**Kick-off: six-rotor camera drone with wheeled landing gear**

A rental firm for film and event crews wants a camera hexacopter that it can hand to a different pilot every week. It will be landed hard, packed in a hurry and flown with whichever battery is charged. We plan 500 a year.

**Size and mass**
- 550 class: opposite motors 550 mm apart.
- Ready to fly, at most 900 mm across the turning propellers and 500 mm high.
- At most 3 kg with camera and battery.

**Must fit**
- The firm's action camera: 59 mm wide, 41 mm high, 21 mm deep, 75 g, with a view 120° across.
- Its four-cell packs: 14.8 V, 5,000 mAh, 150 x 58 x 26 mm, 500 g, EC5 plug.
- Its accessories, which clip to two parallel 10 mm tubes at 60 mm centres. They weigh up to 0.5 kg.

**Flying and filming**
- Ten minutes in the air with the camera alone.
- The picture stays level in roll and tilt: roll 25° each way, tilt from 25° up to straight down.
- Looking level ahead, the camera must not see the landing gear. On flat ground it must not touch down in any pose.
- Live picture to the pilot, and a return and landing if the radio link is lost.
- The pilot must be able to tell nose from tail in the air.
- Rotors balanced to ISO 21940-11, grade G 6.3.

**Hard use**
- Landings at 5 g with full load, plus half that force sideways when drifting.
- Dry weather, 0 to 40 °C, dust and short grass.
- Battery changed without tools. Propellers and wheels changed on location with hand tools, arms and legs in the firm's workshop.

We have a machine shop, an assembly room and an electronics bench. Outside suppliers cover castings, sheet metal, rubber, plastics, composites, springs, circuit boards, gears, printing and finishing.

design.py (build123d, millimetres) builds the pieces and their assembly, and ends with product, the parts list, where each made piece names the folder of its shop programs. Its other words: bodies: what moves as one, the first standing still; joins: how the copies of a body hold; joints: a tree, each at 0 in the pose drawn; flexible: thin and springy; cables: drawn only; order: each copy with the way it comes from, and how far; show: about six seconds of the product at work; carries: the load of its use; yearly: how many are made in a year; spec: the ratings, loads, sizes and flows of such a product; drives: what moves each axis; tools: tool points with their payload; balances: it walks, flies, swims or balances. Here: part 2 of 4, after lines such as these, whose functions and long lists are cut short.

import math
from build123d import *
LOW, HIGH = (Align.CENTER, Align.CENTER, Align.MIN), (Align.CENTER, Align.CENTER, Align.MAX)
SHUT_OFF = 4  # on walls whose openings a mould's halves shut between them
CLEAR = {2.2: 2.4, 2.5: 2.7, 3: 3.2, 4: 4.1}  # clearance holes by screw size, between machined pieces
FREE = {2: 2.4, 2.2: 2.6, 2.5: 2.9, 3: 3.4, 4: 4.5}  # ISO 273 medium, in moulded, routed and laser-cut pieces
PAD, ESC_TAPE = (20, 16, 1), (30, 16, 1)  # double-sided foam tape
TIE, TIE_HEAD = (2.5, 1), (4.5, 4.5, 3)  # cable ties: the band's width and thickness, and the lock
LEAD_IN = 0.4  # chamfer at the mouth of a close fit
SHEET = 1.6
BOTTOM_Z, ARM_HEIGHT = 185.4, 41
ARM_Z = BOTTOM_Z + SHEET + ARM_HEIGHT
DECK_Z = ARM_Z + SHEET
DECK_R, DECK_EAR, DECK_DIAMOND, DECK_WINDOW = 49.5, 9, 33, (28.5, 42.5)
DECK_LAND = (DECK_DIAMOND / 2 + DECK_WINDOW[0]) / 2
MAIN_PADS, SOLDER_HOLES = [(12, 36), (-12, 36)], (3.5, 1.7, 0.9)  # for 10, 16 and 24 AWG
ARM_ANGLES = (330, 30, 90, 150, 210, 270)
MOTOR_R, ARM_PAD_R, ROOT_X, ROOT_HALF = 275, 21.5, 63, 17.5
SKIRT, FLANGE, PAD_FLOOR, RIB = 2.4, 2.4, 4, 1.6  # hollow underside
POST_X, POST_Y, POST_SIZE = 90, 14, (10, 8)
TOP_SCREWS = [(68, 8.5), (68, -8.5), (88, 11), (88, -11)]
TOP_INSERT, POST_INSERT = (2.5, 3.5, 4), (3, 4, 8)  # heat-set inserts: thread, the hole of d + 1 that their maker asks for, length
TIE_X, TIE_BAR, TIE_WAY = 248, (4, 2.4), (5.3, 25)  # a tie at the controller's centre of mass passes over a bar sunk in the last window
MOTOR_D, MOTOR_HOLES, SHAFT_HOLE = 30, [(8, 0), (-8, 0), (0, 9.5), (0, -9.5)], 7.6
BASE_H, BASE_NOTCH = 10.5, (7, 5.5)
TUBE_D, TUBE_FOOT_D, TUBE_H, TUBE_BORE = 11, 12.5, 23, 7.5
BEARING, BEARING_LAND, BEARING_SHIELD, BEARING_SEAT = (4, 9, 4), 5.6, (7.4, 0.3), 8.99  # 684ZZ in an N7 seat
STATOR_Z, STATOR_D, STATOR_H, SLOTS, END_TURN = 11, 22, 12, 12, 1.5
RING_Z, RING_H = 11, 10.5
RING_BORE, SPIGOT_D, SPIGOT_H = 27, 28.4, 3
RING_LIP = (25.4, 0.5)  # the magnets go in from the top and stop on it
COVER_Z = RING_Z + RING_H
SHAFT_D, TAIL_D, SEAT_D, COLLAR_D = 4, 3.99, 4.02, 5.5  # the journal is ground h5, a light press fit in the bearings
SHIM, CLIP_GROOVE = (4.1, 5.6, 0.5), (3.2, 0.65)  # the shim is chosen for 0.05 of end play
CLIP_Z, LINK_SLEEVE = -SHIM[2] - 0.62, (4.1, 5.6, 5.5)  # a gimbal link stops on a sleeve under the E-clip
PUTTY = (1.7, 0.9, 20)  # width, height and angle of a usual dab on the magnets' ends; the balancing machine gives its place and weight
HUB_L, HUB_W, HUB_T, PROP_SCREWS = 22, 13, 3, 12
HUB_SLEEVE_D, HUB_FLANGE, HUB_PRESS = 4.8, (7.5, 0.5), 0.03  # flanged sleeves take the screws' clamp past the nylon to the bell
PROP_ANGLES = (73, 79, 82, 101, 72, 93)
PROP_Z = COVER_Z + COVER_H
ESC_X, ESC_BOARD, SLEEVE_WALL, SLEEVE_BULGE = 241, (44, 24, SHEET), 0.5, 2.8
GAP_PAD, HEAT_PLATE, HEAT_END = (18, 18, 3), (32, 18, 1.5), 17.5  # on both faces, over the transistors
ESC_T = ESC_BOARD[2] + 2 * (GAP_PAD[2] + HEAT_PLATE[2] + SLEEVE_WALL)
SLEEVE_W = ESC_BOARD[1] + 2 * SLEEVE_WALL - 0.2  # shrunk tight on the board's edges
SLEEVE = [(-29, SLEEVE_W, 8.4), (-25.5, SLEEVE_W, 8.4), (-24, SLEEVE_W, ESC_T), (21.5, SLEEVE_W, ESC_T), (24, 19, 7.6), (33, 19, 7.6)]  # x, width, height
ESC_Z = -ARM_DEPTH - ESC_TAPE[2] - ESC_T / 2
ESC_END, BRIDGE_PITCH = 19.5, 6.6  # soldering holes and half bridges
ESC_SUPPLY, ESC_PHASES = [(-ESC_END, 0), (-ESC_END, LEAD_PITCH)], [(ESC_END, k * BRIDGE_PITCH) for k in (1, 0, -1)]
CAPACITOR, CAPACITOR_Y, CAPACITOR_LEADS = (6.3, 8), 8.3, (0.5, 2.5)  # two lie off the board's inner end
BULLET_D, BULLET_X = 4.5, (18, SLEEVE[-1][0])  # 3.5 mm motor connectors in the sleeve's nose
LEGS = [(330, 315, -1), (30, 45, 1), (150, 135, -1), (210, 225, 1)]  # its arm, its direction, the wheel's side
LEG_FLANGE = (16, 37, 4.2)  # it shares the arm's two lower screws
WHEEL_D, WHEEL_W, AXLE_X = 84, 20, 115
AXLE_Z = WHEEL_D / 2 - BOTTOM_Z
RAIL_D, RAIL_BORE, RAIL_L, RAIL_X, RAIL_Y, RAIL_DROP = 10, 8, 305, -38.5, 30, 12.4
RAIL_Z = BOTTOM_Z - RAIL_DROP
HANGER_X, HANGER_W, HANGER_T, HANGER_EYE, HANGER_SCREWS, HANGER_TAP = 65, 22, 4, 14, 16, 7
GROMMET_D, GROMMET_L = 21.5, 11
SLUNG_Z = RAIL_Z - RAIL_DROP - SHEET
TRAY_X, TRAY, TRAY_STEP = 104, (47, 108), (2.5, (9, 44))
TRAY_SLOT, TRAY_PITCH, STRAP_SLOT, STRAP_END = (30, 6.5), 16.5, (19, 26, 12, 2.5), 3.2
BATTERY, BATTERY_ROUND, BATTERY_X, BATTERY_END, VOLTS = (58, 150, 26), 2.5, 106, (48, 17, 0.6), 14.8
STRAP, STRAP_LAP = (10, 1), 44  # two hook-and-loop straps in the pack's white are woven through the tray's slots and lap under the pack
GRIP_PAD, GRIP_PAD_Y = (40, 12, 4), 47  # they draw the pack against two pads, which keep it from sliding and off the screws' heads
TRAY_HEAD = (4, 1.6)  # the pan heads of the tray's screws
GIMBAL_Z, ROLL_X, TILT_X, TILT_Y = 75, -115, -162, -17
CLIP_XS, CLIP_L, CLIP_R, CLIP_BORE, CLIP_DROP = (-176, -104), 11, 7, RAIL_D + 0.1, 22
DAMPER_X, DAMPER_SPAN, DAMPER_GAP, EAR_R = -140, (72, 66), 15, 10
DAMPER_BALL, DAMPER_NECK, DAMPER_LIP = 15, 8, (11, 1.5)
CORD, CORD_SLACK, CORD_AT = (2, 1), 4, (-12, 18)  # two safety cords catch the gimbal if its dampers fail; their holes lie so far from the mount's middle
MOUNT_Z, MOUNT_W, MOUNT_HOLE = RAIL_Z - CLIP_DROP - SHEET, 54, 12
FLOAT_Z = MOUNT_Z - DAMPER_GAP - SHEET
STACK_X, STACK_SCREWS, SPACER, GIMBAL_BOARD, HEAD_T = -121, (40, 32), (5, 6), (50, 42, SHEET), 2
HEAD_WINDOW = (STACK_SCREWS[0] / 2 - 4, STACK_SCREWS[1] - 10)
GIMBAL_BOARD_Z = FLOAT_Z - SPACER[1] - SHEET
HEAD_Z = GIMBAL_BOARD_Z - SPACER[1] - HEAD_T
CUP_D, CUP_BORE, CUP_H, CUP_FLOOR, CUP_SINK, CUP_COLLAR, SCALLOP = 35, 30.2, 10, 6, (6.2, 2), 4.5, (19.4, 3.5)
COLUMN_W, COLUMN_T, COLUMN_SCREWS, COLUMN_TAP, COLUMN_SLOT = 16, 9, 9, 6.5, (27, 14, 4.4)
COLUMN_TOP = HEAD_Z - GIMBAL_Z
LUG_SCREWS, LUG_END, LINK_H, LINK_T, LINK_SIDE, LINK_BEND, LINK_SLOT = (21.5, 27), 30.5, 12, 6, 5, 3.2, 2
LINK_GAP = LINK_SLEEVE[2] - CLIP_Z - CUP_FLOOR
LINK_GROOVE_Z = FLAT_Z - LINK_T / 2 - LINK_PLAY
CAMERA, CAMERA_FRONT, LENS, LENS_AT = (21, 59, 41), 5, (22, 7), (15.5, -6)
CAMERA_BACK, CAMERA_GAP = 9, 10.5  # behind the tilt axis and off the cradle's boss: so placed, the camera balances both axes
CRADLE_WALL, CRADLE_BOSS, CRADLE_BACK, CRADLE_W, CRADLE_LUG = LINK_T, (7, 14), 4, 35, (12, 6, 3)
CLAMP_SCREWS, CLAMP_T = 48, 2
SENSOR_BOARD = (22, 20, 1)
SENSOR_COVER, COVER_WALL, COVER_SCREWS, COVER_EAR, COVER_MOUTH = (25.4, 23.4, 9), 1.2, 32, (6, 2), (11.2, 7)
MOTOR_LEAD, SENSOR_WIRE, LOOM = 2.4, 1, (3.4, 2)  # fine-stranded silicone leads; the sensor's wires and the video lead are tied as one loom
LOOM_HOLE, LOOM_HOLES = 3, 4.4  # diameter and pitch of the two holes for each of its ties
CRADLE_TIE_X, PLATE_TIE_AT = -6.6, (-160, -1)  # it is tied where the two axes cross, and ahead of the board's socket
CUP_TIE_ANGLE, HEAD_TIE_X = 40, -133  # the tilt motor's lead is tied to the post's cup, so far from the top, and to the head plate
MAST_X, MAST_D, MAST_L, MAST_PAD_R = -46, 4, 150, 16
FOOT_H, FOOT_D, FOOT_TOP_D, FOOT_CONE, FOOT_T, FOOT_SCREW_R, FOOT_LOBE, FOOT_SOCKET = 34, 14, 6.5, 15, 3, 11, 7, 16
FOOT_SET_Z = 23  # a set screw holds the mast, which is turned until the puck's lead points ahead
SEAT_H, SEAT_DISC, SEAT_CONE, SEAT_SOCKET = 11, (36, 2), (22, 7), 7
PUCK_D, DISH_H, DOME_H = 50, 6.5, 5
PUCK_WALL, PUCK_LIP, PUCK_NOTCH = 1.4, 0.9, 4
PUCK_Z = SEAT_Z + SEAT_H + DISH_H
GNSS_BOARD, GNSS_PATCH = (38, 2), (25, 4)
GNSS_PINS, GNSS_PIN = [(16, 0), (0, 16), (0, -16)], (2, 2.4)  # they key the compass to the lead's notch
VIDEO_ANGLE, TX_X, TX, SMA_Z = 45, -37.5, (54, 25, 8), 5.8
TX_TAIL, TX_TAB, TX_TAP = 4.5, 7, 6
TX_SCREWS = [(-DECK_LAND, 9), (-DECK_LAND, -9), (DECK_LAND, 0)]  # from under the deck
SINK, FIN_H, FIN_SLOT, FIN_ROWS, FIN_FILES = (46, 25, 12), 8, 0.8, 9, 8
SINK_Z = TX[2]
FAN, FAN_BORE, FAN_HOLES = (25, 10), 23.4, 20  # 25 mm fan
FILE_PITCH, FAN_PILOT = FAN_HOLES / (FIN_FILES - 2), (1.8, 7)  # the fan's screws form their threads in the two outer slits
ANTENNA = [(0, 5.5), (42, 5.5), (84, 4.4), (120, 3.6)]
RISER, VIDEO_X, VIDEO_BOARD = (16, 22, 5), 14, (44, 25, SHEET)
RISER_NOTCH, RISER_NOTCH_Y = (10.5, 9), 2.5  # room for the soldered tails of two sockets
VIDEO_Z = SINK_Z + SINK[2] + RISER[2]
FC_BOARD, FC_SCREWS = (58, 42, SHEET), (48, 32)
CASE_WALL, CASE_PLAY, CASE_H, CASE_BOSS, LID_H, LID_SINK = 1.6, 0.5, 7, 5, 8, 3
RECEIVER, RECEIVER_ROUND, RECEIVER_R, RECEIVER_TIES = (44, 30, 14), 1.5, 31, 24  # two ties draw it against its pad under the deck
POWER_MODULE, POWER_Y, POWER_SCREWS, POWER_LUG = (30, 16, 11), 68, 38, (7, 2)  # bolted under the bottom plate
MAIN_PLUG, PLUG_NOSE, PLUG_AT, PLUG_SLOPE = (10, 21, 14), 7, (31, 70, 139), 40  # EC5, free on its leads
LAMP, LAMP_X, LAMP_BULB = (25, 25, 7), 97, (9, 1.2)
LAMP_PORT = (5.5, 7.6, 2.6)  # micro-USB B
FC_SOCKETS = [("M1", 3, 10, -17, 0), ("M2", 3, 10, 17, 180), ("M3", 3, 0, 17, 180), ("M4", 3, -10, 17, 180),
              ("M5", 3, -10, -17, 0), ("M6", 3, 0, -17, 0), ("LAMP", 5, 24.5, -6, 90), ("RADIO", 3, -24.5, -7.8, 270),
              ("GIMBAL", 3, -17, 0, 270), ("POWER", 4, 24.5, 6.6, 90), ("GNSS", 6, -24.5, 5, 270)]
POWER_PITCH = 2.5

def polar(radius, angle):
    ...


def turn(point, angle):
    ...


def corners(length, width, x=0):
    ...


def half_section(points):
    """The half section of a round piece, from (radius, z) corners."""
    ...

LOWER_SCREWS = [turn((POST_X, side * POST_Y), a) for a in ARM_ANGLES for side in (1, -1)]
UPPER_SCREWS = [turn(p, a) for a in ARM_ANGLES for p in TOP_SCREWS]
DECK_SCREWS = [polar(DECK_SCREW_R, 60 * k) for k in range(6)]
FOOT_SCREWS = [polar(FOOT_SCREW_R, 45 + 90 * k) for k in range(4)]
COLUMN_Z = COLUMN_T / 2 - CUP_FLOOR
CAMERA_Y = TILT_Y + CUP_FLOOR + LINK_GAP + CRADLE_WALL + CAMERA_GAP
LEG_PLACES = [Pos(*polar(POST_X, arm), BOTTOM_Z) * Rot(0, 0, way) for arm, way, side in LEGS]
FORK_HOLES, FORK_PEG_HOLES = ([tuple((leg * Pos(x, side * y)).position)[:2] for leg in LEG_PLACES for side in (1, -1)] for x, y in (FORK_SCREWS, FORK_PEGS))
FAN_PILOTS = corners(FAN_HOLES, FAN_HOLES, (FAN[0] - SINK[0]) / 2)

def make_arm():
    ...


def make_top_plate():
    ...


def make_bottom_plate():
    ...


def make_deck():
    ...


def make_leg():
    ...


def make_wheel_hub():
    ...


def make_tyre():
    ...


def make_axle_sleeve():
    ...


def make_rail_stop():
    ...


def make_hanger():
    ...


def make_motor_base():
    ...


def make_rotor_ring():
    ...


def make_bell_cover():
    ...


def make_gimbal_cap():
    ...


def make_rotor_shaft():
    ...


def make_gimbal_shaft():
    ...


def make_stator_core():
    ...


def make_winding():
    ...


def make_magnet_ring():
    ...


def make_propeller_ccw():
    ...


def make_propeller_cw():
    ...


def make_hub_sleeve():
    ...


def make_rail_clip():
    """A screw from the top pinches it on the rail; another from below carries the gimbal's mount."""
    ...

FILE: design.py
def make_head_plate():
    with BuildPart() as plate:
        with BuildSketch():
            RectangleRounded(*GIMBAL_BOARD[:2], 5)
            with Locations((-STACK_SCREWS[0] / 4 - 2, 0)):
                RectangleRounded(*HEAD_WINDOW, 4, mode=Mode.SUBTRACT)
            with Locations(*corners(*STACK_SCREWS), *[(ROLL_X + COLUMN_Z - STACK_X, y * COLUMN_SCREWS / 2) for y in (1, -1)]):
                Circle(FREE[2.5] / 2, mode=Mode.SUBTRACT)
        extrude(amount=HEAD_T)
    return plate.part


def cup_outline(width=0, reach=0, angle=0, scalloped=True):
    """The scalloped cup round a gimbal motor, with the bar that carries it."""
    with BuildSketch() as outline:
        Circle(CUP_D / 2)
        if width:
            Rectangle(reach, width, rotation=angle, align=(Align.MIN, Align.CENTER))
            fillet([v for v in outline.vertices() if abs(math.hypot(v.X, v.Y) - CUP_D / 2) < 0.01 and abs(turn((v.X, v.Y), -angle)[1]) > 1
                    and turn((v.X, v.Y), -angle)[0] > 1], 3.2)
        if scalloped:
            with Locations(*[polar(SCALLOP[0], angle + a) for a in (55, 125, 180, 235, 305)]):
                Circle(SCALLOP[1], mode=Mode.SUBTRACT)
    return outline.sketch


def motor_cup(notch):
    """z = 0 on the floor that the motor is screwed to; its leads leave at the notch, and the scallops end at a plain collar."""
    with BuildPart() as cup:
        extrude(cup_outline(angle=90 - notch), amount=CUP_H)
        with Locations((0, 0, CUP_H)):
            Cylinder(CUP_D / 2, CUP_COLLAR, align=HIGH)
        Cylinder(CUP_BORE / 2, CUP_H, align=LOW, mode=Mode.SUBTRACT)
        with Locations(Rot(0, 0, notch)), Locations((CUP_D / 2, 0, CUP_H)):
            Box(CUP_D / 4, BASE_NOTCH[0], BASE_NOTCH[1] + CUP_H - BASE_H, align=HIGH, mode=Mode.SUBTRACT)
    return cup.part


def cup_holes(notch):
    with BuildPart() as holes:
        Cylinder(SHAFT_HOLE / 2, CUP_FLOOR, align=HIGH)
        with Locations(*[(*turn(p, notch), -CUP_FLOOR) for p in MOTOR_HOLES]):
            Cylinder(CLEAR[3] / 2, CUP_FLOOR, align=LOW)
            Cylinder(CUP_SINK[0] / 2, CUP_SINK[1], align=LOW)
    return holes.part


def make_gimbal_post():
    with BuildPart() as post:
        extrude(Plane.XY.offset(-CUP_FLOOR) * cup_outline(COLUMN_W, COLUMN_TOP, 90), amount=COLUMN_T)
        Cylinder(CUP_BORE / 2, CUP_H, align=LOW, mode=Mode.SUBTRACT)
        add(motor_cup(0))
        add(cup_holes(0), mode=Mode.SUBTRACT)
        with BuildSketch(Plane.YZ):
            with Locations((COLUMN_SLOT[0], COLUMN_Z)):
                SlotOverall(*COLUMN_SLOT[1:])
        extrude(amount=COLUMN_W, both=True, mode=Mode.SUBTRACT)
        with Locations(Plane.ZX.offset(COLUMN_TOP)), Locations((COLUMN_Z, 0)), GridLocations(0, COLUMN_SCREWS, 1, 2):
            Cylinder(1.25, COLUMN_TAP, align=HIGH, mode=Mode.SUBTRACT)
    return post.part


def make_tilt_housing():
    with BuildPart() as housing:
        extrude(cup_outline(LINK_H, LUG_END), amount=-CUP_FLOOR)
        add(motor_cup(90))
        add(cup_holes(90), mode=Mode.SUBTRACT)
        with Locations(*[(x, 0) for x in LUG_SCREWS]):
            Cylinder(1.25, CUP_FLOOR, align=HIGH, mode=Mode.SUBTRACT)
    return housing.part


ROLL_ARM_X = ROLL_X - CUP_FLOOR - LINK_GAP
ROLL_ARM_REACH = ROLL_ARM_X - TILT_X - CUP_D / 2 - LINK_GAP


def roll_arm_plan():
    """The origin lies on the roll axis, in the face toward the post."""
    with BuildSketch() as plan:
        Polygon((0, LINK_H / 2), (-LINK_T, LINK_H / 2), (-LINK_T, TILT_Y), (-ROLL_ARM_REACH, TILT_Y),
                (-ROLL_ARM_REACH, TILT_Y - LINK_SIDE), (0, TILT_Y - LINK_SIDE), align=None)
        fillet(plan.vertices().sort_by_distance((-LINK_T, TILT_Y, 0))[0], LINK_BEND)
        fillet(plan.vertices().sort_by_distance((0, TILT_Y - LINK_SIDE, 0))[0], LINK_BEND + LINK_SIDE)
    return plan.sketch


def roll_arm_slot():
    """The line of the slot through the arm's bend."""
    return CenterArc((-LINK_T - LINK_BEND, TILT_Y + LINK_BEND), LINK_BEND + LINK_SIDE / 2, -90, 90, mode=Mode.PRIVATE)


def make_roll_arm():
    with BuildPart() as arm:
        extrude(roll_arm_plan(), amount=LINK_H / 2, both=True)
        with BuildSketch():
            SlotArc(roll_arm_slot(), LINK_SLOT)
        extrude(amount=LINK_H / 2, both=True, mode=Mode.SUBTRACT)
        with Locations(Plane.YZ):
            CounterSinkHole(SHAFT_D / 2, SHAFT_D / 2 + LEAD_IN, LINK_T, 90)
        with Locations((-LINK_T / 2, 0, 0)):
            Cylinder(1.5, LINK_H / 2, align=LOW, mode=Mode.SUBTRACT)
        with Locations(Plane.XZ.offset(-TILT_Y)), Locations(*[(TILT_X + x - ROLL_ARM_X, 0) for x in LUG_SCREWS]):
            Cylinder(CLEAR[2.5] / 2, LINK_SIDE, align=LOW, mode=Mode.SUBTRACT)
    return arm.part


BOSS_X = -CAMERA_GAP - CRADLE_WALL


def cradle_outline():
    """Seen from the camera: x runs from the camera's side along the tilt axis."""
    with BuildSketch() as outline:
        with Locations((BOSS_X, 0)):
            Rectangle(CRADLE_W - BOSS_X, CRADLE_BOSS[1], align=(Align.MIN, Align.CENTER))
        with Locations((LENS_AT[0], 0)):
            Rectangle(CRADLE_LUG[0], CAMERA[2] + 2 * CRADLE_LUG[1] + 1)
            Rectangle(*SENSOR_COVER[:2])
        fillet([v for v in outline.vertices() if abs(abs(v.X - LENS_AT[0]) - CRADLE_LUG[0] / 2) < 0.01 and abs(v.Y) < CAMERA[2] / 2], 3.2)
        fillet([v for v in outline.vertices() if abs(abs(v.X - LENS_AT[0]) - SENSOR_COVER[0] / 2) < 0.01 and abs(v.Y) < CRADLE_BOSS[1] / 2 + 0.01], 3.2)
    return outline.sketch


def make_cradle():
    with BuildPart() as cradle:
        extrude(cradle_outline(), amount=-CRADLE_BACK)
        with Locations((BOSS_X, 0)):
            Box(CRADLE_WALL, CRADLE_BOSS[1], CAMERA_BACK + CRADLE_BOSS[0], align=(Align.MIN, Align.CENTER, Align.MIN))
        with Locations((LENS_AT[0], 0)), GridLocations(0, CAMERA[2] + CRADLE_LUG[1] + 1, 1, 2):
            Box(*CRADLE_LUG, align=LOW)
        with Locations((LENS_AT[0], 0)), GridLocations(0, CLAMP_SCREWS, 1, 2):
            Hole(1.25)
        with Locations((LENS_AT[0], 0)), GridLocations(COVER_SCREWS, 0, 2, 1):
            Hole(1)
        with Locations((CRADLE_TIE_X, 0)), GridLocations(LOOM_HOLES, 0, 2, 1):
            Hole(LOOM_HOLE / 2)
        with Locations((BOSS_X + CRADLE_WALL / 2, 0, CAMERA_BACK)):
            Cylinder(1.5, CRADLE_BOSS[0], align=LOW, mode=Mode.SUBTRACT)
        with Locations(Plane((BOSS_X, 0, CAMERA_BACK), z_dir=(-1, 0, 0))):
            CounterSinkHole(SHAFT_D / 2, SHAFT_D / 2 + LEAD_IN, CRADLE_WALL, 90)
    return cradle.part


def cover_mouth():
    """The way for the sensor's plug, open toward the rim."""
    with BuildPart() as mouth:
        with BuildSketch():
            with Locations((0, SENSOR_COVER[1] / 2)):
                Rectangle(COVER_MOUTH[0], 4 * COVER_WALL)
        extrude(amount=COVER_MOUTH[1], taper=SHUT_OFF)
    return mouth.part


def make_sensor_cover():
    long, wide, high = SENSOR_COVER
    with BuildPart() as room:
        with BuildSketch():
            RectangleRounded(long - 2 * COVER_WALL, wide - 2 * COVER_WALL, 2.5 - COVER_WALL)
        extrude(amount=high - COVER_WALL, taper=1)
        fillet(room.edges().group_by(Axis.Z)[-1], 0.4)
    with BuildPart() as cover:
        with BuildSketch():
            RectangleRounded(long, wide, 2.5)
        extrude(amount=high, taper=1)
        fillet(cover.edges().group_by(Axis.Z)[-1], 1.2)
        with BuildSketch():
            SlotCenterToCenter(COVER_SCREWS, COVER_EAR[0])
        extrude(amount=COVER_EAR[1])
        add([room.part, cover_mouth()], mode=Mode.SUBTRACT)
        with GridLocations(COVER_SCREWS, 0, 2, 1):
            Hole(FREE[2] / 2)
    return cover.part


def make_camera_clamp():
    with BuildPart() as clamp:
        with BuildSketch() as outline:
            SlotCenterToCenter(CLAMP_SCREWS, 9, rotation=90)
            with Locations((0, LENS_AT[1])):
                Circle(LENS[0] / 2 + 3.5)
            fillet([v for v in outline.vertices() if abs(math.hypot(v.X, v.Y - LENS_AT[1]) - LENS[0] / 2 - 3.5) < 0.01 and abs(v.X) < 5], 2)
            with Locations((0, LENS_AT[1])):
                Circle(LENS[0] / 2 + 0.3, mode=Mode.SUBTRACT)
            with GridLocations(0, CLAMP_SCREWS, 1, 2):
                Circle(FREE[2.5] / 2, mode=Mode.SUBTRACT)
        extrude(amount=CLAMP_T)
    return clamp.part


# ---------------------------------------------------------------- mast, transmitter, boards and cases

FOOT_FLANGE_R = FOOT_SCREW_R + FOOT_LOBE / 2
FOOT_OUTSIDE = [(FOOT_TOP_D / 2, FOOT_H), (FOOT_D / 2, FOOT_H - FOOT_CONE), (FOOT_D / 2, FOOT_T)]
SEAT_OUTSIDE = [(SEAT_CONE[1] / 2, 0), (SEAT_CONE[0] / 2, SEAT_H - SEAT_DISC[1]), (SEAT_DISC[0] / 2, SEAT_H - SEAT_DISC[1]), (SEAT_DISC[0] / 2, SEAT_H)]


def foot_flange():
    with BuildSketch() as flange:
        for a in (45, 135):
            SlotCenterToCenter(2 * FOOT_SCREW_R, FOOT_LOBE, rotation=a)
        Circle(FOOT_D / 2 + 0.5)
        fillet([v for v in flange.vertices() if abs(math.hypot(v.X, v.Y) - FOOT_D / 2 - 0.5) < 0.01], 1.7)
    return flange.sketch


def make_mast_foot():
    with BuildPart() as foot:
        revolve(half_section([(0, FOOT_H), *FOOT_OUTSIDE, (0, FOOT_T)]), Axis.Z)
        extrude(foot_flange(), amount=FOOT_T)
        with Locations((0, 0, FOOT_H)):
            CounterSinkHole(CLEAR[4] / 2, CLEAR[4] / 2 + LEAD_IN, FOOT_SOCKET, 90)
        with Locations(Plane.ZX), Locations((FOOT_SET_Z, 0)):
            Cylinder(1.5, FOOT_D, align=LOW, mode=Mode.SUBTRACT)
        with Locations(*FOOT_SCREWS):
            Cylinder(CLEAR[2.5] / 2, FOOT_T, align=LOW, mode=Mode.SUBTRACT)
    return foot.part


def make_puck_seat():
    with BuildPart() as seat:
        revolve(half_section([(0, 0), *SEAT_OUTSIDE, (0, SEAT_H)]), Axis.Z)
        with Locations(Rot(180, 0, 0)):
            CounterSinkHole(CLEAR[4] / 2, CLEAR[4] / 2 + LEAD_IN, SEAT_H, 90)
    return seat.part


def puck_notch(way):
    """The cable's way through the wall, open upward (1) or downward (-1)."""
    with BuildPart() as notch:
        with BuildSketch(Plane.YZ.offset(-GNSS_BOARD[0] / 2 - 1)):
            with Locations((0, way * PUCK_NOTCH / 2)):
                SlotCenterToCenter(PUCK_NOTCH, PUCK_NOTCH, rotation=90)
        extrude(amount=-2 * PUCK_NOTCH)
    return notch.part


def make_puck_dish():
    r, floor = PUCK_D / 2, SEAT_DISC[0] / 2 + 2
    with BuildPart() as dish:
        with BuildSketch(Plane.XZ) as section:
            Polygon((0, -DISH_H), (r - 0.8, -DISH_H), (r, 0), (r - PUCK_WALL - 0.15, 0), (r - PUCK_WALL - 0.25, PUCK_LIP),
                    (r - PUCK_WALL - 1.15, PUCK_LIP), (r - PUCK_WALL - 1.3, PUCK_WALL - DISH_H), (0, PUCK_WALL - DISH_H), align=None)
            fillet(section.vertices().sort_by_distance((r, -DISH_H, 0))[0], r - 0.8 - floor)
            fillet(section.vertices().sort_by_distance((r - PUCK_WALL - 1.3, PUCK_WALL - DISH_H, 0))[0], 2.5)
        revolve(axis=Axis.Z)
        add(puck_notch(1), mode=Mode.SUBTRACT)
        with Locations((0, 0, -DISH_H)):  # a pilot in the seat's bore, on which the mast stops
            Cone(MAST_D / 2 - 0.2, MAST_D / 2, SEAT_H - SEAT_SOCKET, align=HIGH)
        with Locations((0, 0, PUCK_WALL - DISH_H)):
            Cone(0.8, 0.9, SEAT_H - SEAT_SOCKET, align=HIGH, mode=Mode.SUBTRACT)
            with Locations(*GNSS_PINS):
                Cone(GNSS_PIN[0] / 2, GNSS_PIN[0] / 2 - 0.15, GNSS_PIN[1], align=LOW)
    return dish.part


def make_puck_dome():
    r = PUCK_D / 2
    with BuildPart() as dome:
        with BuildSketch(Plane.XZ):
            with BuildLine():
                for inset in (0, PUCK_WALL):
                    shoulder = (r - 3.2 - inset * 0.2, DOME_H - 1.6 - inset)
                    TangentArc((r - inset, 0), shoulder, tangent=(-0.06, 1))
                    TangentArc((0, DOME_H - inset), shoulder, tangent=(1, 0))
                Line((r, 0), (r - PUCK_WALL, 0))
                Line((0, DOME_H), (0, DOME_H - PUCK_WALL))
            make_face()
        revolve(axis=Axis.Z)
        add(puck_notch(-1), mode=Mode.SUBTRACT)
    return dome.part


def make_heat_sink():
    with BuildPart() as sink:
        Box(*SINK, align=LOW)
        with BuildSketch(Plane.XY.offset(SINK[2])):
            with GridLocations(SINK[0] / FIN_ROWS, 0, FIN_ROWS - 1, 1):
                Rectangle(FIN_SLOT, SINK[1])
            with GridLocations(0, FILE_PITCH, 1, FIN_FILES - 1):
                Rectangle(SINK[0], FIN_SLOT)
        extrude(amount=-FIN_H, mode=Mode.SUBTRACT)
        with Locations(*[(*p, SINK[2]) for p in FAN_PILOTS]):
            Hole(FAN_PILOT[0] / 2, FAN_PILOT[1])
    return sink.part


def make_riser_pad():
    with BuildPart() as pad:
        with BuildSketch() as outline:
            Rectangle(*RISER[:2])
            with Locations((RISER[0] / 2, RISER_NOTCH_Y)):
                Rectangle(*RISER_NOTCH, align=(Align.MAX, Align.CENTER), mode=Mode.SUBTRACT)
            fillet(outline.vertices(), 1)
        extrude(amount=RISER[2])
    return pad.part


def make_heat_plate():
    with BuildPart() as plate:
        with BuildSketch():
            RectangleRounded(*HEAT_PLATE[:2], 2)
        extrude(amount=HEAT_PLATE[2])
    return plate.part


CASE = [size + 2 * (CASE_PLAY + CASE_WALL) for size in FC_BOARD[:2]]

def case_shell(height):
    """An open box: its rim at z = 0, its floor at that height."""
    with BuildPart() as shell:
        with BuildSketch():
            RectangleRounded(*CASE, 4)
        extrude(amount=height, taper=1)
        fillet(shell.edges().sort_by(Axis.Z, reverse=height > 0)[:8], 1.5)
        with BuildSketch():
            RectangleRounded(CASE[0] - 2 * CASE_WALL, CASE[1] - 2 * CASE_WALL, 4 - CASE_WALL)
        inside = height - math.copysign(CASE_WALL, height)
        extrude(amount=inside, taper=1, mode=Mode.SUBTRACT)
        fillet(shell.edges().filter_by_position(Axis.Z, inside - 0.01, inside + 0.01), 0.5)
    return shell.part


def make_controller_case():
    with BuildPart() as case:
        add(case_shell(-CASE_H))
        with Locations(*corners(*FC_SCREWS)):
            Cone(CASE_BOSS / 2 + 0.1, CASE_BOSS / 2, CASE_H - 1, align=HIGH)
            Cone(0.83, 0.9, CASE_H - CASE_WALL, align=HIGH, mode=Mode.SUBTRACT)
    return case.part


def lid_windows():
    with BuildSketch(Plane.XY.offset(LID_H)) as windows:
        for name, pins, x, y, angle in FC_SOCKETS:
            with Locations(Pos(x, y) * Rot(0, 0, angle) * Pos(0, -0.55)):
                RectangleRounded(2 * pins + 2.6, 5.2, 0.4)
    return windows.sketch


def make_controller_lid():
    with BuildPart() as lid:
        add(case_shell(LID_H))
        with Locations(*[(x, y, SHEET) for x, y in corners(*FC_SCREWS)]):
            Cone(3.5, 3.6, LID_H - SHEET - 1, align=LOW)
            Cylinder(FREE[2.2] / 2, LID_H, align=LOW, mode=Mode.SUBTRACT)
        with Locations(*[(x, y, LID_H) for x, y in corners(*FC_SCREWS)]):
            Cone(2.3, 2.4, LID_SINK, align=HIGH, mode=Mode.SUBTRACT)
        extrude(lid_windows(), amount=-CASE_WALL, mode=Mode.SUBTRACT)
    return lid.part


def circuit_board(size, screws=None, hole=0):
    with BuildPart() as board:
        with BuildSketch():
            RectangleRounded(*size[:2], 2)
            if screws:
                with Locations(*corners(*screws)):
                    Circle(hole / 2, mode=Mode.SUBTRACT)
        extrude(amount=size[2])
    return board.part


def make_flight_board():
    return circuit_board(FC_BOARD, FC_SCREWS, CLEAR[2.2])


def make_esc_board():
    with BuildPart() as board:
        add(circuit_board(ESC_BOARD))
        with Locations(*ESC_SUPPLY, *ESC_PHASES):
            Hole(SOLDER_HOLES[1] / 2)
    return board.part


def make_gimbal_board():
    return circuit_board(GIMBAL_BOARD, STACK_SCREWS, CLEAR[2.5])


def make_sensor_board():
    return circuit_board(SENSOR_BOARD)


def make_video_board():
    return circuit_board(VIDEO_BOARD)


# ---------------------------------------------------------------- bought parts

def make_block(size, radius=0):
    with BuildPart() as block:
        Box(*size, align=LOW)
        if radius:
            fillet(block.edges(), radius)
    return block.part


def make_ring(bore, outside, height):
    with BuildPart() as ring:
        Cylinder(outside / 2, height, align=LOW)
        Hole(bore / 2)
    return ring.part


def make_rod(d, length, bore=0):
    """Carbon rod or tube, cut to length and chamfered."""
    with BuildPart() as rod:
        Cylinder(d / 2, length, align=LOW)
        chamfer(rod.edges().filter_by(GeomType.CIRCLE), LEAD_IN)
        if bore:
            Hole(bore / 2)
    return rod.part


def make_battery():
    with BuildPart() as battery:
        add(make_block(BATTERY, BATTERY_ROUND))
        for side in (1, -1):  # the open ends of its shrunk wrap
            with BuildSketch(Plane((0, side * BATTERY[1] / 2, BATTERY[2] / 2), (1, 0, 0), (0, side, 0))):
                RectangleRounded(*BATTERY_END[:2], 3)
            extrude(amount=-BATTERY_END[2], mode=Mode.SUBTRACT)
    return battery.part


def band(bundle, width, thickness):
    """A strap or tie, drawn tight round a bundle's section."""
    with BuildPart() as loop:
        with BuildSketch():
            add(bundle)
            offset(amount=thickness)
            add(bundle, mode=Mode.SUBTRACT)
        extrude(amount=width / 2, both=True)
    return loop.part


def make_battery_strap():
    """The origin lies in the middle of the tray's underside. The strap comes up round each edge of the tray and goes down through the slot beside it."""
    x, top, edge, slot = BATTERY_X - TRAY_X, -GRIP_PAD[2], TRAY[0] / 2, STRAP_SLOT[0] + STRAP_SLOT[3] / 2
    with BuildSketch() as bundle:
        with Locations((x, top)):
            RectangleRounded(BATTERY[0], BATTERY[2], BATTERY_ROUND, align=(Align.CENTER, Align.MAX))
        Rectangle(TRAY[0], SHEET, align=(Align.CENTER, Align.MIN))
        make_hull()
        with Locations((0, -TRAY_HEAD[1] - STRAP[1] - 0.2)):
            Rectangle(2 * slot, 2 * GRIP_PAD[2], align=(Align.CENTER, Align.MIN), mode=Mode.SUBTRACT)
        fillet(bundle.vertices().filter_by_position(Axis.Y, top, -TRAY_HEAD[1]).filter_by_position(Axis.X, -edge, edge), 2 * STRAP[1])
    with BuildPart() as strap:
        add(band(bundle.sketch, *STRAP))
        with Locations((x, top - BATTERY[2] - STRAP[1])):
            Box(STRAP_LAP, STRAP[1], STRAP[0], align=(Align.CENTER, Align.MAX, Align.CENTER))
    return strap.part


def make_esc_tie():
    """The origin lies on the arm's top face. The tie passes round the sleeve and over the bar, and locks underneath."""
    with BuildSketch() as bundle:
        with Locations((0, ESC_Z)):
            add(sleeve_section(SLEEVE_W, ESC_T, 0))
        with Locations((0, -TIE_BAR[1])):
            RectangleRounded(TIE_BAR[0], TIE_BAR[0], TIE_BAR[0] / 2 - 0.5, align=(Align.CENTER, Align.MAX))
        make_hull()
    with BuildPart() as tie:
        add(band(bundle.sketch, *TIE))
        with Locations(Plane.XZ.offset(ESC_T / 2 - ESC_Z)):
            Box(*TIE_HEAD, align=LOW)
    return tie.part


def make_receiver_tie():
    """The origin lies in the middle of the deck's top face. The tie passes round the receiver and over the land between the deck's openings."""
    top, inner = -SHEET - PAD[2], RECEIVER[1] / 2 - RECEIVER_R
    with BuildSketch() as bundle:
        with Locations((-RECEIVER_R, top)):
            RectangleRounded(*RECEIVER[1:], RECEIVER_ROUND, align=(Align.CENTER, Align.MAX))
        with Locations((inner, 0)):
            Rectangle(DECK_WINDOW[0] + inner, RECEIVER[2] / 2, align=Align.MAX)
    with BuildPart() as tie:
        add(band(bundle.sketch, *TIE))
        with Locations(Plane.YZ.offset(inner - RECEIVER[1])), Locations((top - RECEIVER[2] / 2, 0)):
            Box(*TIE_HEAD, align=HIGH)
    return tie.part


def make_loom_tie(thickness):
    """The origin lies in the loom. The tie passes round it and through two holes in the wall that it lies on."""
    back = LOOM[1] / 2 + thickness
    with BuildSketch() as bundle:
        with Locations((0, -back)):
            Rectangle(LOOM[0], thickness + LOOM[1], align=(Align.CENTER, Align.MIN))
        fillet(bundle.vertices().group_by(Axis.Y)[-1], SENSOR_WIRE / 2)
    with BuildPart() as tie:
        add(band(bundle.sketch, *TIE))
        with Locations(Plane.XZ.offset(back)):
            Box(*TIE_HEAD, align=LOW)
        with Locations(Plane.XZ.offset(back + TIE[1])):
            Box(TIE[0], TIE[0], TIE_HEAD[2], align=LOW, mode=Mode.SUBTRACT)  # the pawl's window
    return tie.part


def make_cup_tie():
    """The origin lies on the roll axis. The tie passes round the post's cup and the lead, which lies on the y axis, and locks on the x axis."""
    with BuildSketch() as bundle:
        Circle(CUP_D / 2)
        with Locations((0, (CUP_D + MOTOR_LEAD) / 2)):
            Circle(MOTOR_LEAD / 2)
        make_hull()
    with BuildPart() as tie:
        add(band(bundle.sketch, *TIE))
        with Locations(Plane.YZ.offset(CUP_D / 2)):
            Box(*TIE_HEAD, align=LOW)
    return tie.part


def make_head_tie():
    """The origin lies in the lead, at the head plate's edge. The tie passes round both and through the plate's window, and locks on top."""
    land = (GIMBAL_BOARD[1] - HEAD_WINDOW[1]) / 2
    with BuildSketch() as bundle:
        Circle(MOTOR_LEAD / 2)
        with Locations((MOTOR_LEAD / 2, 0)):
            Rectangle(land, HEAD_T, align=(Align.MIN, Align.CENTER))
        make_hull()
    with BuildPart() as tie:
        add(band(bundle.sketch, *TIE))
        with Locations(Plane.XZ.offset(-MOTOR_LEAD / 2)), Locations((TIE_HEAD[0] / 2, 0)):
            Box(*TIE_HEAD, align=HIGH)
    return tie.part


def make_safety_cord():
    """The origin lies in the cord's hole, on the mount's top face. The loop lies on the mount, passes through both plates and round their edges, and hangs slack below."""
    with BuildSketch() as bundle:
        with Locations((CORD[1] / 2, 0)):
            RectangleRounded(MOUNT_W / 2 + 1.2 - CORD_AT[1] - CORD[1] / 2, DAMPER_GAP + 2 * SHEET + CORD_SLACK, 1, align=(Align.MIN, Align.MAX))
    return band(bundle.sketch, *CORD)


def make_putty():
    with BuildPart() as putty:
        with BuildSketch(Plane.XZ):
            with Locations((RING_BORE / 2, 0)):
                Rectangle(*PUTTY[:2], align=(Align.MAX, Align.MIN))
        revolve(axis=Axis.Z, revolution_arc=PUTTY[2])
    return putty.part


def make_cap_screw(d, length):
    head, key = {2: (3.8, 1.5), 2.5: (4.5, 2)}[d]
    with BuildPart() as screw:
        revolve(half_section([(0, d), (head / 2 - 0.2, d), (head / 2, d - 0.2), (head / 2, 0), (d / 2, 0), (d / 2, 0.12 * d - length),
                              (0.38 * d, -length), (0, -length)]), Axis.Z)
        with BuildSketch(Plane.XY.offset(d)):
            RegularPolygon(key / 2, 6, major_radius=False)
        extrude(amount=-0.55 * d, mode=Mode.SUBTRACT)
    return screw.part


def make_round_screw(d, length, head, high, key=0, point=0):
    """A button head with a hexagon key, or a pan head with a cross recess."""
    with BuildPart() as screw:
        with BuildSketch(Plane.XZ):
            with BuildLine():
                rim = high * (0.15 if key else 0.42)
                Polyline((0.25 * head, high), (0, high), (0, -length), (0.2 if point else 0.38 * d, -length),
                         (d / 2, (point or 0.12 * d) - length), (d / 2, 0), (head / 2, 0), (head / 2, rim))
                RadiusArc((0.25 * head, high), (head / 2, rim), 0.55 * head)
            make_face()
        revolve(axis=Axis.Z)
        with BuildSketch(Plane.XY.offset(high)):
            if key:
                RegularPolygon(key / 2, 6, major_radius=False)
            else:
                Rectangle(0.5 * head, 0.12 * head)
                Rectangle(0.12 * head, 0.5 * head)
        extrude(amount=-0.58 * high, mode=Mode.SUBTRACT)
    return screw.part


def make_set_screw(d, length):
    with BuildPart() as screw:
        revolve(half_section([(0, 0), (d / 2, 0), (d / 2, 0.12 * d - length), (0.38 * d, -length), (0, -length)]), Axis.Z)
        with BuildSketch():
            RegularPolygon(d / 4, 6, major_radius=False)
        extrude(amount=-d / 2, mode=Mode.SUBTRACT)
    return screw.part


def make_nut(d, flats, high, collar=0):
    with BuildPart() as nut:
        with BuildSketch():
            RegularPolygon(flats / 2, 6, major_radius=False)
        extrude(amount=high)
        if collar:
            with Locations((0, 0, high)):
                Cone(flats * 0.47, flats * 0.4, collar, align=LOW)
        Hole(d / 2)
    return nut.part


def make_insert(thread, hole, length):
    """The body, which fills its hole. The knurl is 0.4 to 0.6 larger and is melted into the nylon round it."""
    with BuildPart() as insert:  # without the knurl
        Cylinder(hole / 2, length, align=HIGH)
        Hole(thread / 2)
    return insert.part


def make_bearing_outer_ring():
    with BuildPart() as ring:
        add(make_ring(BEARING_LAND + 0.1, *BEARING[1:]))
        with Locations((0, 0, 0), (0, 0, BEARING[2] - BEARING_SHIELD[1])):
            Cylinder(BEARING_SHIELD[0] / 2, BEARING_SHIELD[1], align=LOW, mode=Mode.SUBTRACT)
    return ring.part


def make_e_clip():
    with BuildPart() as clip:
        with BuildSketch():
            Circle(3.5)
            Circle(CLIP_GROOVE[0] / 2, mode=Mode.SUBTRACT)
            Rectangle(4, 2.7, align=(Align.MIN, Align.CENTER), mode=Mode.SUBTRACT)
        extrude(amount=0.6)
    return clip.part


def make_grommet():
    r, eye, half = GROMMET_D / 2, HANGER_EYE / 2, GROMMET_L / 2
    with BuildPart() as grommet:
        side = [(eye, HANGER_T / 2), (r, HANGER_T / 2), (r, half - 0.8), (r - 0.8, half), (RAIL_D / 2 + 0.6, half), (RAIL_D / 2 - 0.3, half - 1.2)]
        revolve(half_section([*side, *[(x, -z) for x, z in side[::-1]]]), Axis.Z)
    return grommet.part


def make_damper():
    half, neck, lip = DAMPER_GAP / 2, DAMPER_NECK / 2, DAMPER_LIP[0] / 2
    with BuildPart() as damper:
        with BuildSketch(Plane.XZ):
            with BuildLine():
                for s in (1, -1):
                    Polyline((lip, s * half), (neck, s * half), (neck, s * (half + SHEET)), (lip, s * (half + SHEET)),
                             (lip - 0.8, s * (half + SHEET + DAMPER_LIP[1])), (neck - 1.8, s * (half + SHEET + DAMPER_LIP[1])), (neck - 1.8, s * (half - 1.5)))
                ThreePointArc((lip, half), (DAMPER_BALL / 2, 0), (lip, -half))
                ThreePointArc((neck - 1.8, half - 1.5), (DAMPER_BALL / 2 - 1.8, 0), (neck - 1.8, 1.5 - half))
            make_face()
        revolve(axis=Axis.Z)
    return damper.part


def sleeve_section(width, height, wall):
    """Flat over the heat plates, and drawn round the board's edges."""
    flat, half = width / 2 - SLEEVE_BULGE - SLEEVE_WALL + 0.3 * (SLEEVE_WALL - wall), height / 2 - wall
    with BuildSketch() as section:
        with BuildLine():
            for s in (1, -1):
                Line((-s * flat, s * half), (s * flat, s * half))
                ThreePointArc((s * flat, s * half), (s * (width / 2 - wall), 0), (s * flat, -s * half))
        make_face()
    return section.sketch


def make_esc_sleeve():
    with BuildPart() as sleeve:
        for wall, mode in ((0, Mode.ADD), (SLEEVE_WALL, Mode.SUBTRACT)):
            loft([Plane.YZ.offset(x) * sleeve_section(width, height, wall) for x, width, height in SLEEVE], ruled=True, mode=mode)
    return sleeve.part


def make_bullet():
    """A bullet socket, slit to sit on the board's edge, with the motor lead's plug in it."""
    with BuildPart() as bullet:
        with BuildSketch(Plane.YZ.offset(BULLET_X[0])):
            Circle(BULLET_D / 2)
        extrude(amount=BULLET_X[1] - BULLET_X[0])
        chamfer(bullet.edges().sort_by(Axis.X)[-1], 0.8)
        Box(ESC_BOARD[0], BULLET_D, ESC_BOARD[2], mode=Mode.SUBTRACT)
    return bullet.part


def make_capacitor():
    """It lies along x off the board's end, with its two leads on the board's top."""
    wire, pitch = CAPACITOR_LEADS
    with BuildPart() as capacitor:
        with BuildSketch(Plane.YZ.offset(-ESC_BOARD[0] / 2 - 0.3)):
            Circle(CAPACITOR[0] / 2)
        extrude(amount=-CAPACITOR[1])
        fillet(capacitor.edges().filter_by(GeomType.CIRCLE), 0.5)
        with BuildSketch(Plane.YZ.offset(-ESC_END)):
            with Locations((0, (ESC_BOARD[2] + wire) / 2)), GridLocations(pitch, 0, 2, 1):
                Circle(wire / 2)
        extrude(amount=ESC_END - ESC_BOARD[0] / 2 - 1)
    return capacitor.part


def make_socket(pins, lying=False):
    """A JST-PH socket with its keyed plug; the pins stand on the x axis, a lying one opens toward -y."""
    with BuildPart() as socket:
        with Locations((0, -2.45 if lying else -0.55)):
            Box(2 * pins + 1.9, 7.6 if lying else 4.5, 4.8 if lying else 6, align=LOW)
        with Locations((0, -7.25, 0.9) if lying else (0, -0.55, 6)):
            Box(2 * pins + 1.4, 2 if lying else 3.4, 3.4 if lying else 2, align=LOW)
        with Locations((0, -5, 4.8) if lying else (0, -2.8, 5)), GridLocations(2, 0, pins, 1):
            Box(0.7, 2.5 if lying else 1, 1 if lying else 2, mode=Mode.SUBTRACT)
    return socket.part


def make_power_socket(pins):
    """A lying JST-EH socket with its keyed plug; the pins stand on the x axis, and it opens toward -y."""
    with BuildPart() as socket:
        with Locations((0, -2.6)):
            Box(POWER_PITCH * (pins + 1), 8.2, 4.2, align=LOW)
        with Locations((0, -7.25, 0.4)):
            Box(POWER_PITCH * pins + 2, 2, 3.8, align=LOW)
        with Locations((0, -5, 4.2)), GridLocations(POWER_PITCH, 0, pins, 1):
            Box(1, 2.5, 1, mode=Mode.SUBTRACT)
    return socket.part


def make_camera_body():
    """z runs from the back to the lens, x along the tilt axis, y downward."""
    with BuildPart() as body:
        with BuildSketch():
            RectangleRounded(CAMERA[1], CAMERA[2], 3, align=(Align.MIN, Align.CENTER))
        extrude(amount=CAMERA[0] - CAMERA_FRONT)
        with Locations((CAMERA[1] - 14, -CAMERA[2] / 2, 8)):
            Cylinder(5, 1.6, rotation=(90, 0, 0))
    return body.part


def make_camera_front():
    with BuildPart() as front:
        with BuildSketch():
            RectangleRounded(CAMERA[1], CAMERA[2], 3, align=(Align.MIN, Align.CENTER))
        extrude(amount=CAMERA_FRONT)
        fillet(front.edges().group_by(Axis.Z)[-1], 1)
        with Locations((CAMERA[1] - 13, -7, CAMERA_FRONT)):
            Box(14, 17, 0.8, mode=Mode.SUBTRACT)
        with Locations((CAMERA[1] - 13, 11, CAMERA_FRONT)):
            Cylinder(5, 1.2)
    return front.part


def make_camera_lens():
    with BuildPart() as lens:
        r, high = LENS[0] / 2, LENS[1]
        revolve(half_section([(0, 0), (r, 0), (r, high - 1), (r - 1, high), (r - 3, high), (r - 4, high - 1.5), (0, high - 1.5)]), Axis.Z)
        with Locations((0, 0, high - 1.5)):
            Cone(r - 4.5, r - 8, 1.2, align=LOW)
    return lens.part


def make_gnss_module():
    with BuildPart() as module:
        Cylinder(GNSS_BOARD[0] / 2, GNSS_BOARD[1], align=LOW)
        with Locations((0, 0, GNSS_BOARD[1])):
            Box(GNSS_PATCH[0], GNSS_PATCH[0], GNSS_PATCH[1], align=LOW)
        with Locations(*GNSS_PINS):
            Hole(GNSS_PIN[0] / 2 + 0.1)
    return module.part


def make_strain_relief():
    with BuildPart() as relief:
        neck = PUCK_NOTCH / 2
        revolve(half_section([(1.3, -2.5), (neck, -2.5), (neck, 0), (3.3, 0), (3.3, 2), (2.6, 2), (2.6, 2.8), (3.1, 2.8), (3.1, 4.5), (2.3, 4.5),
                              (2.3, 5.3), (2.8, 5.3), (2.8, 6.8), (1.8, 7), (1.8, 9), (1.3, 9)]), Axis.Z)
    return relief.part


def make_transmitter():
    with BuildPart() as transmitter:
        with BuildSketch():
            with Locations((TX_X, 0)):
                Rectangle(*TX[:2], align=(Align.MIN, Align.CENTER))
            SlotCenterToCenter(2 * DECK_LAND, TX_TAB)
        extrude(amount=TX_TAIL)
        with Locations((TX_X, 0)):
            Box(SINK[0], *TX[1:], align=(Align.MIN, Align.CENTER, Align.MIN))
            Box(0.8, TX[1], 2 * SMA_Z - 1, align=(Align.MAX, Align.CENTER, Align.MIN))
        with Locations(*TX_SCREWS):
            Cylinder(1.25, TX_TAP, align=LOW, mode=Mode.SUBTRACT)
    return transmitter.part


def make_sma_jack():
    with BuildPart() as jack:
        revolve(half_section([(0, 0), (3.8, 0), (3.8, 5), (3.175, 5), (3.175, 10), (0, 10)]), Axis.Z)  # SMA, 1/4-36
    return jack.part


def make_antenna():
    with BuildPart() as antenna:
        with BuildSketch(Plane.XZ) as section:
            Polygon((0, 6), (3.175, 6), (3.175, 0), *[(r, z) for z, r in ANTENNA], (ANTENNA[-1][1], ANTENNA[-1][0] + 4), (0, ANTENNA[-1][0] + 4), align=None)
            fillet(section.vertices().group_by(Axis.Y)[-1].sort_by(Axis.X)[-1], 3.2)
        revolve(axis=Axis.Z)
    return antenna.part


def make_fan_frame():
    with BuildPart() as frame:
        with BuildSketch():
            RectangleRounded(FAN[0], FAN[0], 1.5)
            Circle(FAN_BORE / 2, mode=Mode.SUBTRACT)
            with Locations(*corners(FAN_HOLES, FAN_HOLES)):
                Circle(1.4, mode=Mode.SUBTRACT)
        extrude(amount=FAN[1])
        with BuildSketch():
            Circle(6.5)
            with PolarLocations(FAN_BORE / 4 + 0.3, 4):
                Rectangle(FAN_BORE / 2, 1.5)
        extrude(amount=1.5)
        Cylinder(1.5, FAN[1] - 4, align=LOW)
    return frame.part


def make_fan_rotor():
    with BuildPart() as rotor:
        with Locations((0, 0, 1.6)):
            Cylinder(7, FAN[1] - 2, align=LOW)
        with PolarLocations(8.7, 7), Locations((0, 0, FAN[1] - 4)):
            Box(4.4, 7.5, 0.7, rotation=(50, 0, 0))
        Cylinder(1.53, FAN[1] - 3.95, align=LOW, mode=Mode.SUBTRACT)
    return rotor.part


def make_power_module():
    with BuildPart() as module:
        Box(*POWER_MODULE, align=HIGH)
        fillet(module.edges().filter_by(Axis.Z), 3)
        with BuildSketch():
            SlotCenterToCenter(POWER_SCREWS, POWER_LUG[0])
            with GridLocations(POWER_SCREWS, 0, 2, 1):
                Circle(FREE[2.5] / 2, mode=Mode.SUBTRACT)
        extrude(amount=-POWER_LUG[1])
    return module.part


def make_main_plug(nose):
    """One half of the main plug, with its mating face at z = 0: the half with the nose (1) or the one that takes it (-1)."""
    thick, wide, long = MAIN_PLUG
    with BuildPart() as plug:
        with BuildSketch():
            SlotOverall(wide, thick, rotation=90)
        extrude(amount=nose * long)
        with BuildSketch():
            SlotOverall(wide - 2 + 0.02 * nose, thick - 2 + 0.02 * nose, rotation=90)
        extrude(amount=-PLUG_NOSE, mode=Mode.ADD if nose > 0 else Mode.SUBTRACT)
    return plug.part


def make_lamp_housing():
    with BuildPart() as housing:
        add(make_block(LAMP, 1.5))
        with Locations((LAMP[0] / 2, 0, LAMP[2] / 2)):
            Box(*LAMP_PORT, align=(Align.MAX, Align.CENTER, Align.CENTER), mode=Mode.SUBTRACT)
    return housing.part


def make_lamp_lens():
    with BuildPart() as lens:
        Box(LAMP[0] - 3, LAMP[1] - 3, 1, align=LOW)
        with Locations((0, 0, 1)):
            Cone(LAMP_BULB[0] / 2, LAMP_BULB[0] / 2 - 1.5, LAMP_BULB[1], align=LOW)
    return lens.part


# ---------------------------------------------------------------- places

CRAFT, FLIP = Location(), Rot(180, 0, 0)
ALONG_X = Location(Plane.YZ)
ARMS = [Pos(0, 0, ARM_Z) * Rot(0, 0, a) for a in ARM_ANGLES]
ROLL = Pos(ROLL_X, 0, GIMBAL_Z) * ALONG_X
TILT = Pos(TILT_X, TILT_Y, GIMBAL_Z) * Location(Plane.XZ)
MOTORS = [*(arm * Pos(MOTOR_R, 0) * Rot(0, 0, 180) for arm in ARMS), ROLL, TILT * Rot(0, 0, 90)]
ROTORS = [*(arm * Pos(MOTOR_R, 0) * Rot(0, 0, a) for arm, a in zip(ARMS, PROP_ANGLES)), ROLL * Rot(0, 0, 90), TILT * Rot(0, 0, 180)]
BEARING_ZS = (0, TUBE_H - BEARING[2])
ESCS = [arm * Pos(ESC_X, 0, ESC_Z) for arm in ARMS]
AXLES = [leg * Pos(AXLE_X, 0, AXLE_Z) * Rot(-90 * side, 0, 0) for leg, (arm, way, side) in zip(LEG_PLACES, LEGS)]
HANGERS = [*(Pos(x, y, RAIL_Z) * ALONG_X for x, y in corners(2 * HANGER_X, 2 * RAIL_Y)),
           *(Pos(TRAY_X, y, RAIL_Z) * FLIP * ALONG_X for y in (RAIL_Y, -RAIL_Y))]
CLIPS = [Pos(x, side * RAIL_Y, RAIL_Z) * Rot(0, 0, 90 + 90 * side) * ALONG_X for x in CLIP_XS for side in (1, -1)]
CRADLE = Location(Plane((TILT_X + CAMERA_BACK, CAMERA_Y, GIMBAL_Z), x_dir=(0, 1, 0), z_dir=(-1, 0, 0)))
CAMERA_FACE = CRADLE * Pos(LENS_AT[0], 0, CAMERA[0])
SENSOR = CRADLE * Pos(LENS_AT[0], 0, -CRADLE_BACK - PAD[2]) * Rot(0, 180, 0)  # its plug points down
LOOM_WAY = Rot(0, 0, -90)  # z along the loom, y toward the inside of its loop
CRADLE_TIE = Pos(TILT_X + CAMERA_BACK - LOOM[1] / 2, CAMERA_Y + CRADLE_TIE_X, GIMBAL_Z) * LOOM_WAY
PLATE_TIE = Pos(*PLATE_TIE_AT, FLOAT_Z - LOOM[1] / 2) * Rot(0, 90, 0) * LOOM_WAY
CUP_TIE = ROLL * Pos(0, 0, COLUMN_T - CUP_FLOOR + TIE[0] / 2) * Rot(0, 0, CUP_TIE_ANGLE)
HEAD_TIE = Pos(HEAD_TIE_X, -(GIMBAL_BOARD[1] + MOTOR_LEAD) / 2, HEAD_Z + HEAD_T / 2) * ALONG_X
GIMBAL_PCB = Pos(STACK_X, 0, GIMBAL_BOARD_Z)
VIDEO = Pos(0, 0, DECK_Z + SHEET) * Rot(0, 0, VIDEO_ANGLE)
VIDEO_PCB = VIDEO * Pos(VIDEO_X, 0, VIDEO_Z)
SMA = VIDEO * Pos(TX_X - 0.8, 0, SMA_Z) * Rot(0, -90, 0)
FAN_PLACE = VIDEO * Pos(TX_X + FAN[0] / 2, 0, SINK_Z + SINK[2])
CONTROLLER = Pos(0, 0, BOTTOM_Z + SHEET + PAD[2] + CASE_H)
PUCK = Pos(MAST_X, 0, PUCK_Z)
LAMP_PLACE = ARMS[0] * Pos(LAMP_X, POST_Y + POST_SIZE[1] / 2 + PAD[2], -LAMP[1] / 2 - 1) * Rot(-90, 0, 0)
POWER = Pos(0, POWER_Y, BOTTOM_Z)
PLUG = Pos(*PLUG_AT) * Rot(0, 90 + PLUG_SLOPE, 0)
RECEIVER_PLACE = VIDEO * Pos(0, -RECEIVER_R, -SHEET - PAD[2] - RECEIVER[2])
ESC_FACES = [Pos(0, 0, ESC_BOARD[2] / 2), FLIP * Pos(0, 0, ESC_BOARD[2] / 2)]
SENSOR_SEAT = SENSOR * Pos(0, 0, -PAD[2])
BATTERY_Z = SLUNG_Z - GRIP_PAD[2] - BATTERY[2]
PADS = [*(Pos(x, 0, BOTTOM_Z + SHEET) * Rot(0, 0, 90) for x in (18, -18)),
        Pos(*polar(DECK_LAND, 315), DECK_Z - PAD[2]) * Rot(0, 0, 45), LAMP_PLACE * Pos(-3, 0, -PAD[2]), SENSOR_SEAT]


def sockets(board, table, top, pins=None):
    return [board * Pos(x, y, top) * Rot(0, 0, a) for name, n, x, y, a in table if pins in (None, n)]


if __name__ == "__main__":
    arm, leg, hub, tyre, axle_sleeve = make_arm(), make_leg(), make_wheel_hub(), make_tyre(), make_axle_sleeve()
    base, rotor_ring, cover, cap = make_motor_base(), make_rotor_ring(), make_bell_cover(), make_gimbal_cap()
    rotor_shaft, gimbal_shaft, ccw, cw = make_rotor_shaft(), make_gimbal_shaft(), make_propeller_ccw(), make_propeller_cw()
    core, winding, magnets, shim, e_clip = make_stator_core(), make_winding(), make_magnet_ring(), make_ring(*SHIM), make_e_clip()
    inner_ring, outer_ring = make_ring(BEARING[0], BEARING_LAND, BEARING[2]), make_bearing_outer_ring()
    rail, rail_stop, hanger, grommet, clip, damper = make_rod(RAIL_D, RAIL_L, RAIL_BORE), make_rail_stop(), make_hanger(), make_grommet(), make_rail_clip(), make_damper()
    esc_board, esc_sleeve, esc_tape, pad = make_esc_board(), make_esc_sleeve(), make_block(ESC_TAPE), make_block(PAD)
    capacitor, gap_pad, heat_plate, link_sleeve = make_capacitor(), make_block(GAP_PAD), make_heat_plate(), make_ring(*LINK_SLEEVE)
    top_insert, post_insert, spacer, washer = make_insert(*TOP_INSERT), make_insert(*POST_INSERT), make_ring(CLEAR[2.5], *SPACER), make_ring(4.3, 9, 0.8)
    m2x5, m2x6 = make_cap_screw(2, 5), make_cap_screw(2, 6)
    m25x6, m25x8, m25x10, m25x16, m25x22, m25x25 = (make_cap_screw(2.5, length) for length in (6, 8, 10, 16, 22, 25))
    m3x8, m3x14 = (make_round_screw(3, length, 5.7, 1.65, 2) for length in (8, 14))
    tray_screw, power2, power3 = make_round_screw(2, 6, *TRAY_HEAD), make_power_socket(2), make_power_socket(3)
    hub_sleeve, putty, esc_tie, receiver_tie = make_hub_sleeve(), make_putty(), make_esc_tie(), make_receiver_tie()
    safety_cord, strap, grip_pad, fan_screw = make_safety_cord(), make_battery_strap(), make_block(GRIP_PAD), make_round_screw(2.2, 16, 4.2, 1.8, point=1.8)
    axle_screw, case_screw, set_screw = make_round_screw(4, 40, 8, 3.1), make_round_screw(2.2, 9.5, 4.2, 1.8, point=1.8), make_set_screw(3, 4)
    nut, lock_nut = make_nut(2.5, 5, 2, 0.75), make_nut(4, 7, 3.2, 1.8)
    bullet, socket3, lying3, lying4 = make_bullet(), make_socket(3), make_socket(3, True), make_socket(4, True)
    on_legs = [k for k, p in enumerate(LOWER_SCREWS) if ARM_ANGLES[k // 2] in [a for a, way, side in LEGS]]
    assembly = Compound(children=[
        Pos(0, 0, BOTTOM_Z) * make_bottom_plate(),  # Bottom plate-1
        Pos(0, 0, ARM_Z) * make_top_plate(),  # Top plate-1
        Pos(0, 0, DECK_Z) * make_deck(),  # Deck-1
        *[at * arm for at in ARMS[:2]],  # White arm
        *[at * arm for at in ARMS[2:]],  # Black arm

        *[at * Pos(*p) * top_insert for at in ARMS for p in TOP_SCREWS],  # Top insert
        *[at * Pos(POST_X, s * POST_Y, -ARM_HEIGHT) * FLIP * post_insert for at in ARMS for s in (1, -1)],  # Post insert
        *[Pos(*p, DECK_Z) * m25x6 for p in UPPER_SCREWS],  # Top screw
        *[Pos(*p, BOTTOM_Z) * FLIP * m3x8 for k, p in enumerate(LOWER_SCREWS) if k not in on_legs],  # Post screw
        *[Pos(*LOWER_SCREWS[k], BOTTOM_Z - LEG_FLANGE[2] - 0.06) * FLIP * m3x14 for k in on_legs],  # Leg screw
        *[Pos(*p, BOTTOM_Z + SHEET) * m25x10 for p in FORK_HOLES],  # Fork screw
        *[Pos(*p, BOTTOM_Z - LEG_FLANGE[2] - 0.06) * FLIP * nut for p in FORK_HOLES],  # Fork nut
        *[Pos(*p, DECK_Z + SHEET) * m25x8 for p in DECK_SCREWS],  # Deck screw
        *[Pos(*p, ARM_Z) * FLIP * nut for p in DECK_SCREWS],  # Deck nut
        *[at * base for at in MOTORS],  # Motor base
        *[at * Pos(0, 0, STATOR_Z) * core for at in MOTORS[:6]],  # Stator core
        *[at * Pos(0, 0, STATOR_Z) * winding for at in MOTORS[:6]],  # Winding
        *[at * Pos(0, 0, STATOR_Z) * core for at in MOTORS[6:]],  # Gimbal stator core
        *[at * Pos(0, 0, STATOR_Z) * winding for at in MOTORS[6:]],  # Gimbal winding
        *[at * Pos(0, 0, z) * outer_ring for at in MOTORS for z in BEARING_ZS],  # Bearing outer ring
        *[at * Pos(0, 0, z) * inner_ring for at in ROTORS for z in BEARING_ZS],  # Bearing inner ring
        *[at * Pos(0, 0, RING_Z) * rotor_ring for at in ROTORS[:6]],  # Rotor ring
        *[at * Pos(0, 0, RING_Z) * rotor_ring for at in ROTORS[6:]],  # Blue rotor ring
        *[at * Pos(0, 0, RING_Z + RING_LIP[1]) * magnets for at in ROTORS],  # Magnet ring
        *[at * Pos(0, 0, COVER_Z) * cover for at in ROTORS[:6]],  # Bell cover
        *[at * Pos(0, 0, COVER_Z) * cap for at in ROTORS[6:]],  # Gimbal cap
        *[at * rotor_shaft for at in ROTORS[:6]],  # Rotor shaft
        *[at * gimbal_shaft for at in ROTORS[6:]],  # Gimbal shaft
        *[at * Pos(0, 0, -SHIM[2]) * shim for at in ROTORS],  # Shim
        *[at * Pos(0, 0, CLIP_Z) * e_clip for at in ROTORS],  # E-clip
        *[at * Pos(0, 0, CLIP_Z - LINK_SLEEVE[2]) * link_sleeve for at in ROTORS[6:]],  # Link sleeve
        *[at * Pos(0, 0, LINK_GROOVE_Z + SHIM[2] + CLIP_Z) * e_clip for at in ROTORS[6:]],  # Link clip
        *[at * Pos(0, 0, RING_Z + RING_LIP[1] + STATOR_H) * putty for at in ROTORS[:6]],  # Balancing putty
        *[at * Pos(*p, -PAD_FLOOR) * FLIP * m3x8 for at in MOTORS for p in MOTOR_HOLES],  # Motor screw
        *[at * Pos(0, 0, PROP_Z) * ccw for at in ROTORS[0:6:2]],  # Propeller CCW
        *[at * Pos(0, 0, PROP_Z) * cw for at in ROTORS[1:6:2]],  # Propeller CW
        *[at * Pos(s * PROP_SCREWS / 2, 0, PROP_Z) * hub_sleeve for at in ROTORS[:6] for s in (1, -1)],  # Hub sleeve
        *[at * Pos(s * PROP_SCREWS / 2, 0, PROP_Z + HUB_T + HUB_FLANGE[1]) * m3x8 for at in ROTORS[:6] for s in (1, -1)],  # Propeller screw
        *[at * Pos(0, 0, -ESC_BOARD[2] / 2) * esc_board for at in ESCS],  # ESC board
        *[at * Pos(0, k * BRIDGE_PITCH) * bullet for at in ESCS for k in (1, 0, -1)],  # Bullet connector
        *[at * Pos(0, s * CAPACITOR_Y) * capacitor for at in ESCS for s in (1, -1)],  # ESC capacitor
        *[at * face * Pos(HEAT_END - GAP_PAD[0] / 2, 0) * gap_pad for at in ESCS for face in ESC_FACES],  # Gap pad
        *[at * face * Pos(HEAT_END - HEAT_PLATE[0] / 2, 0, GAP_PAD[2]) * heat_plate for at in ESCS for face in ESC_FACES],  # Heat plate
        *[at * esc_sleeve for at in ESCS],  # ESC sleeve
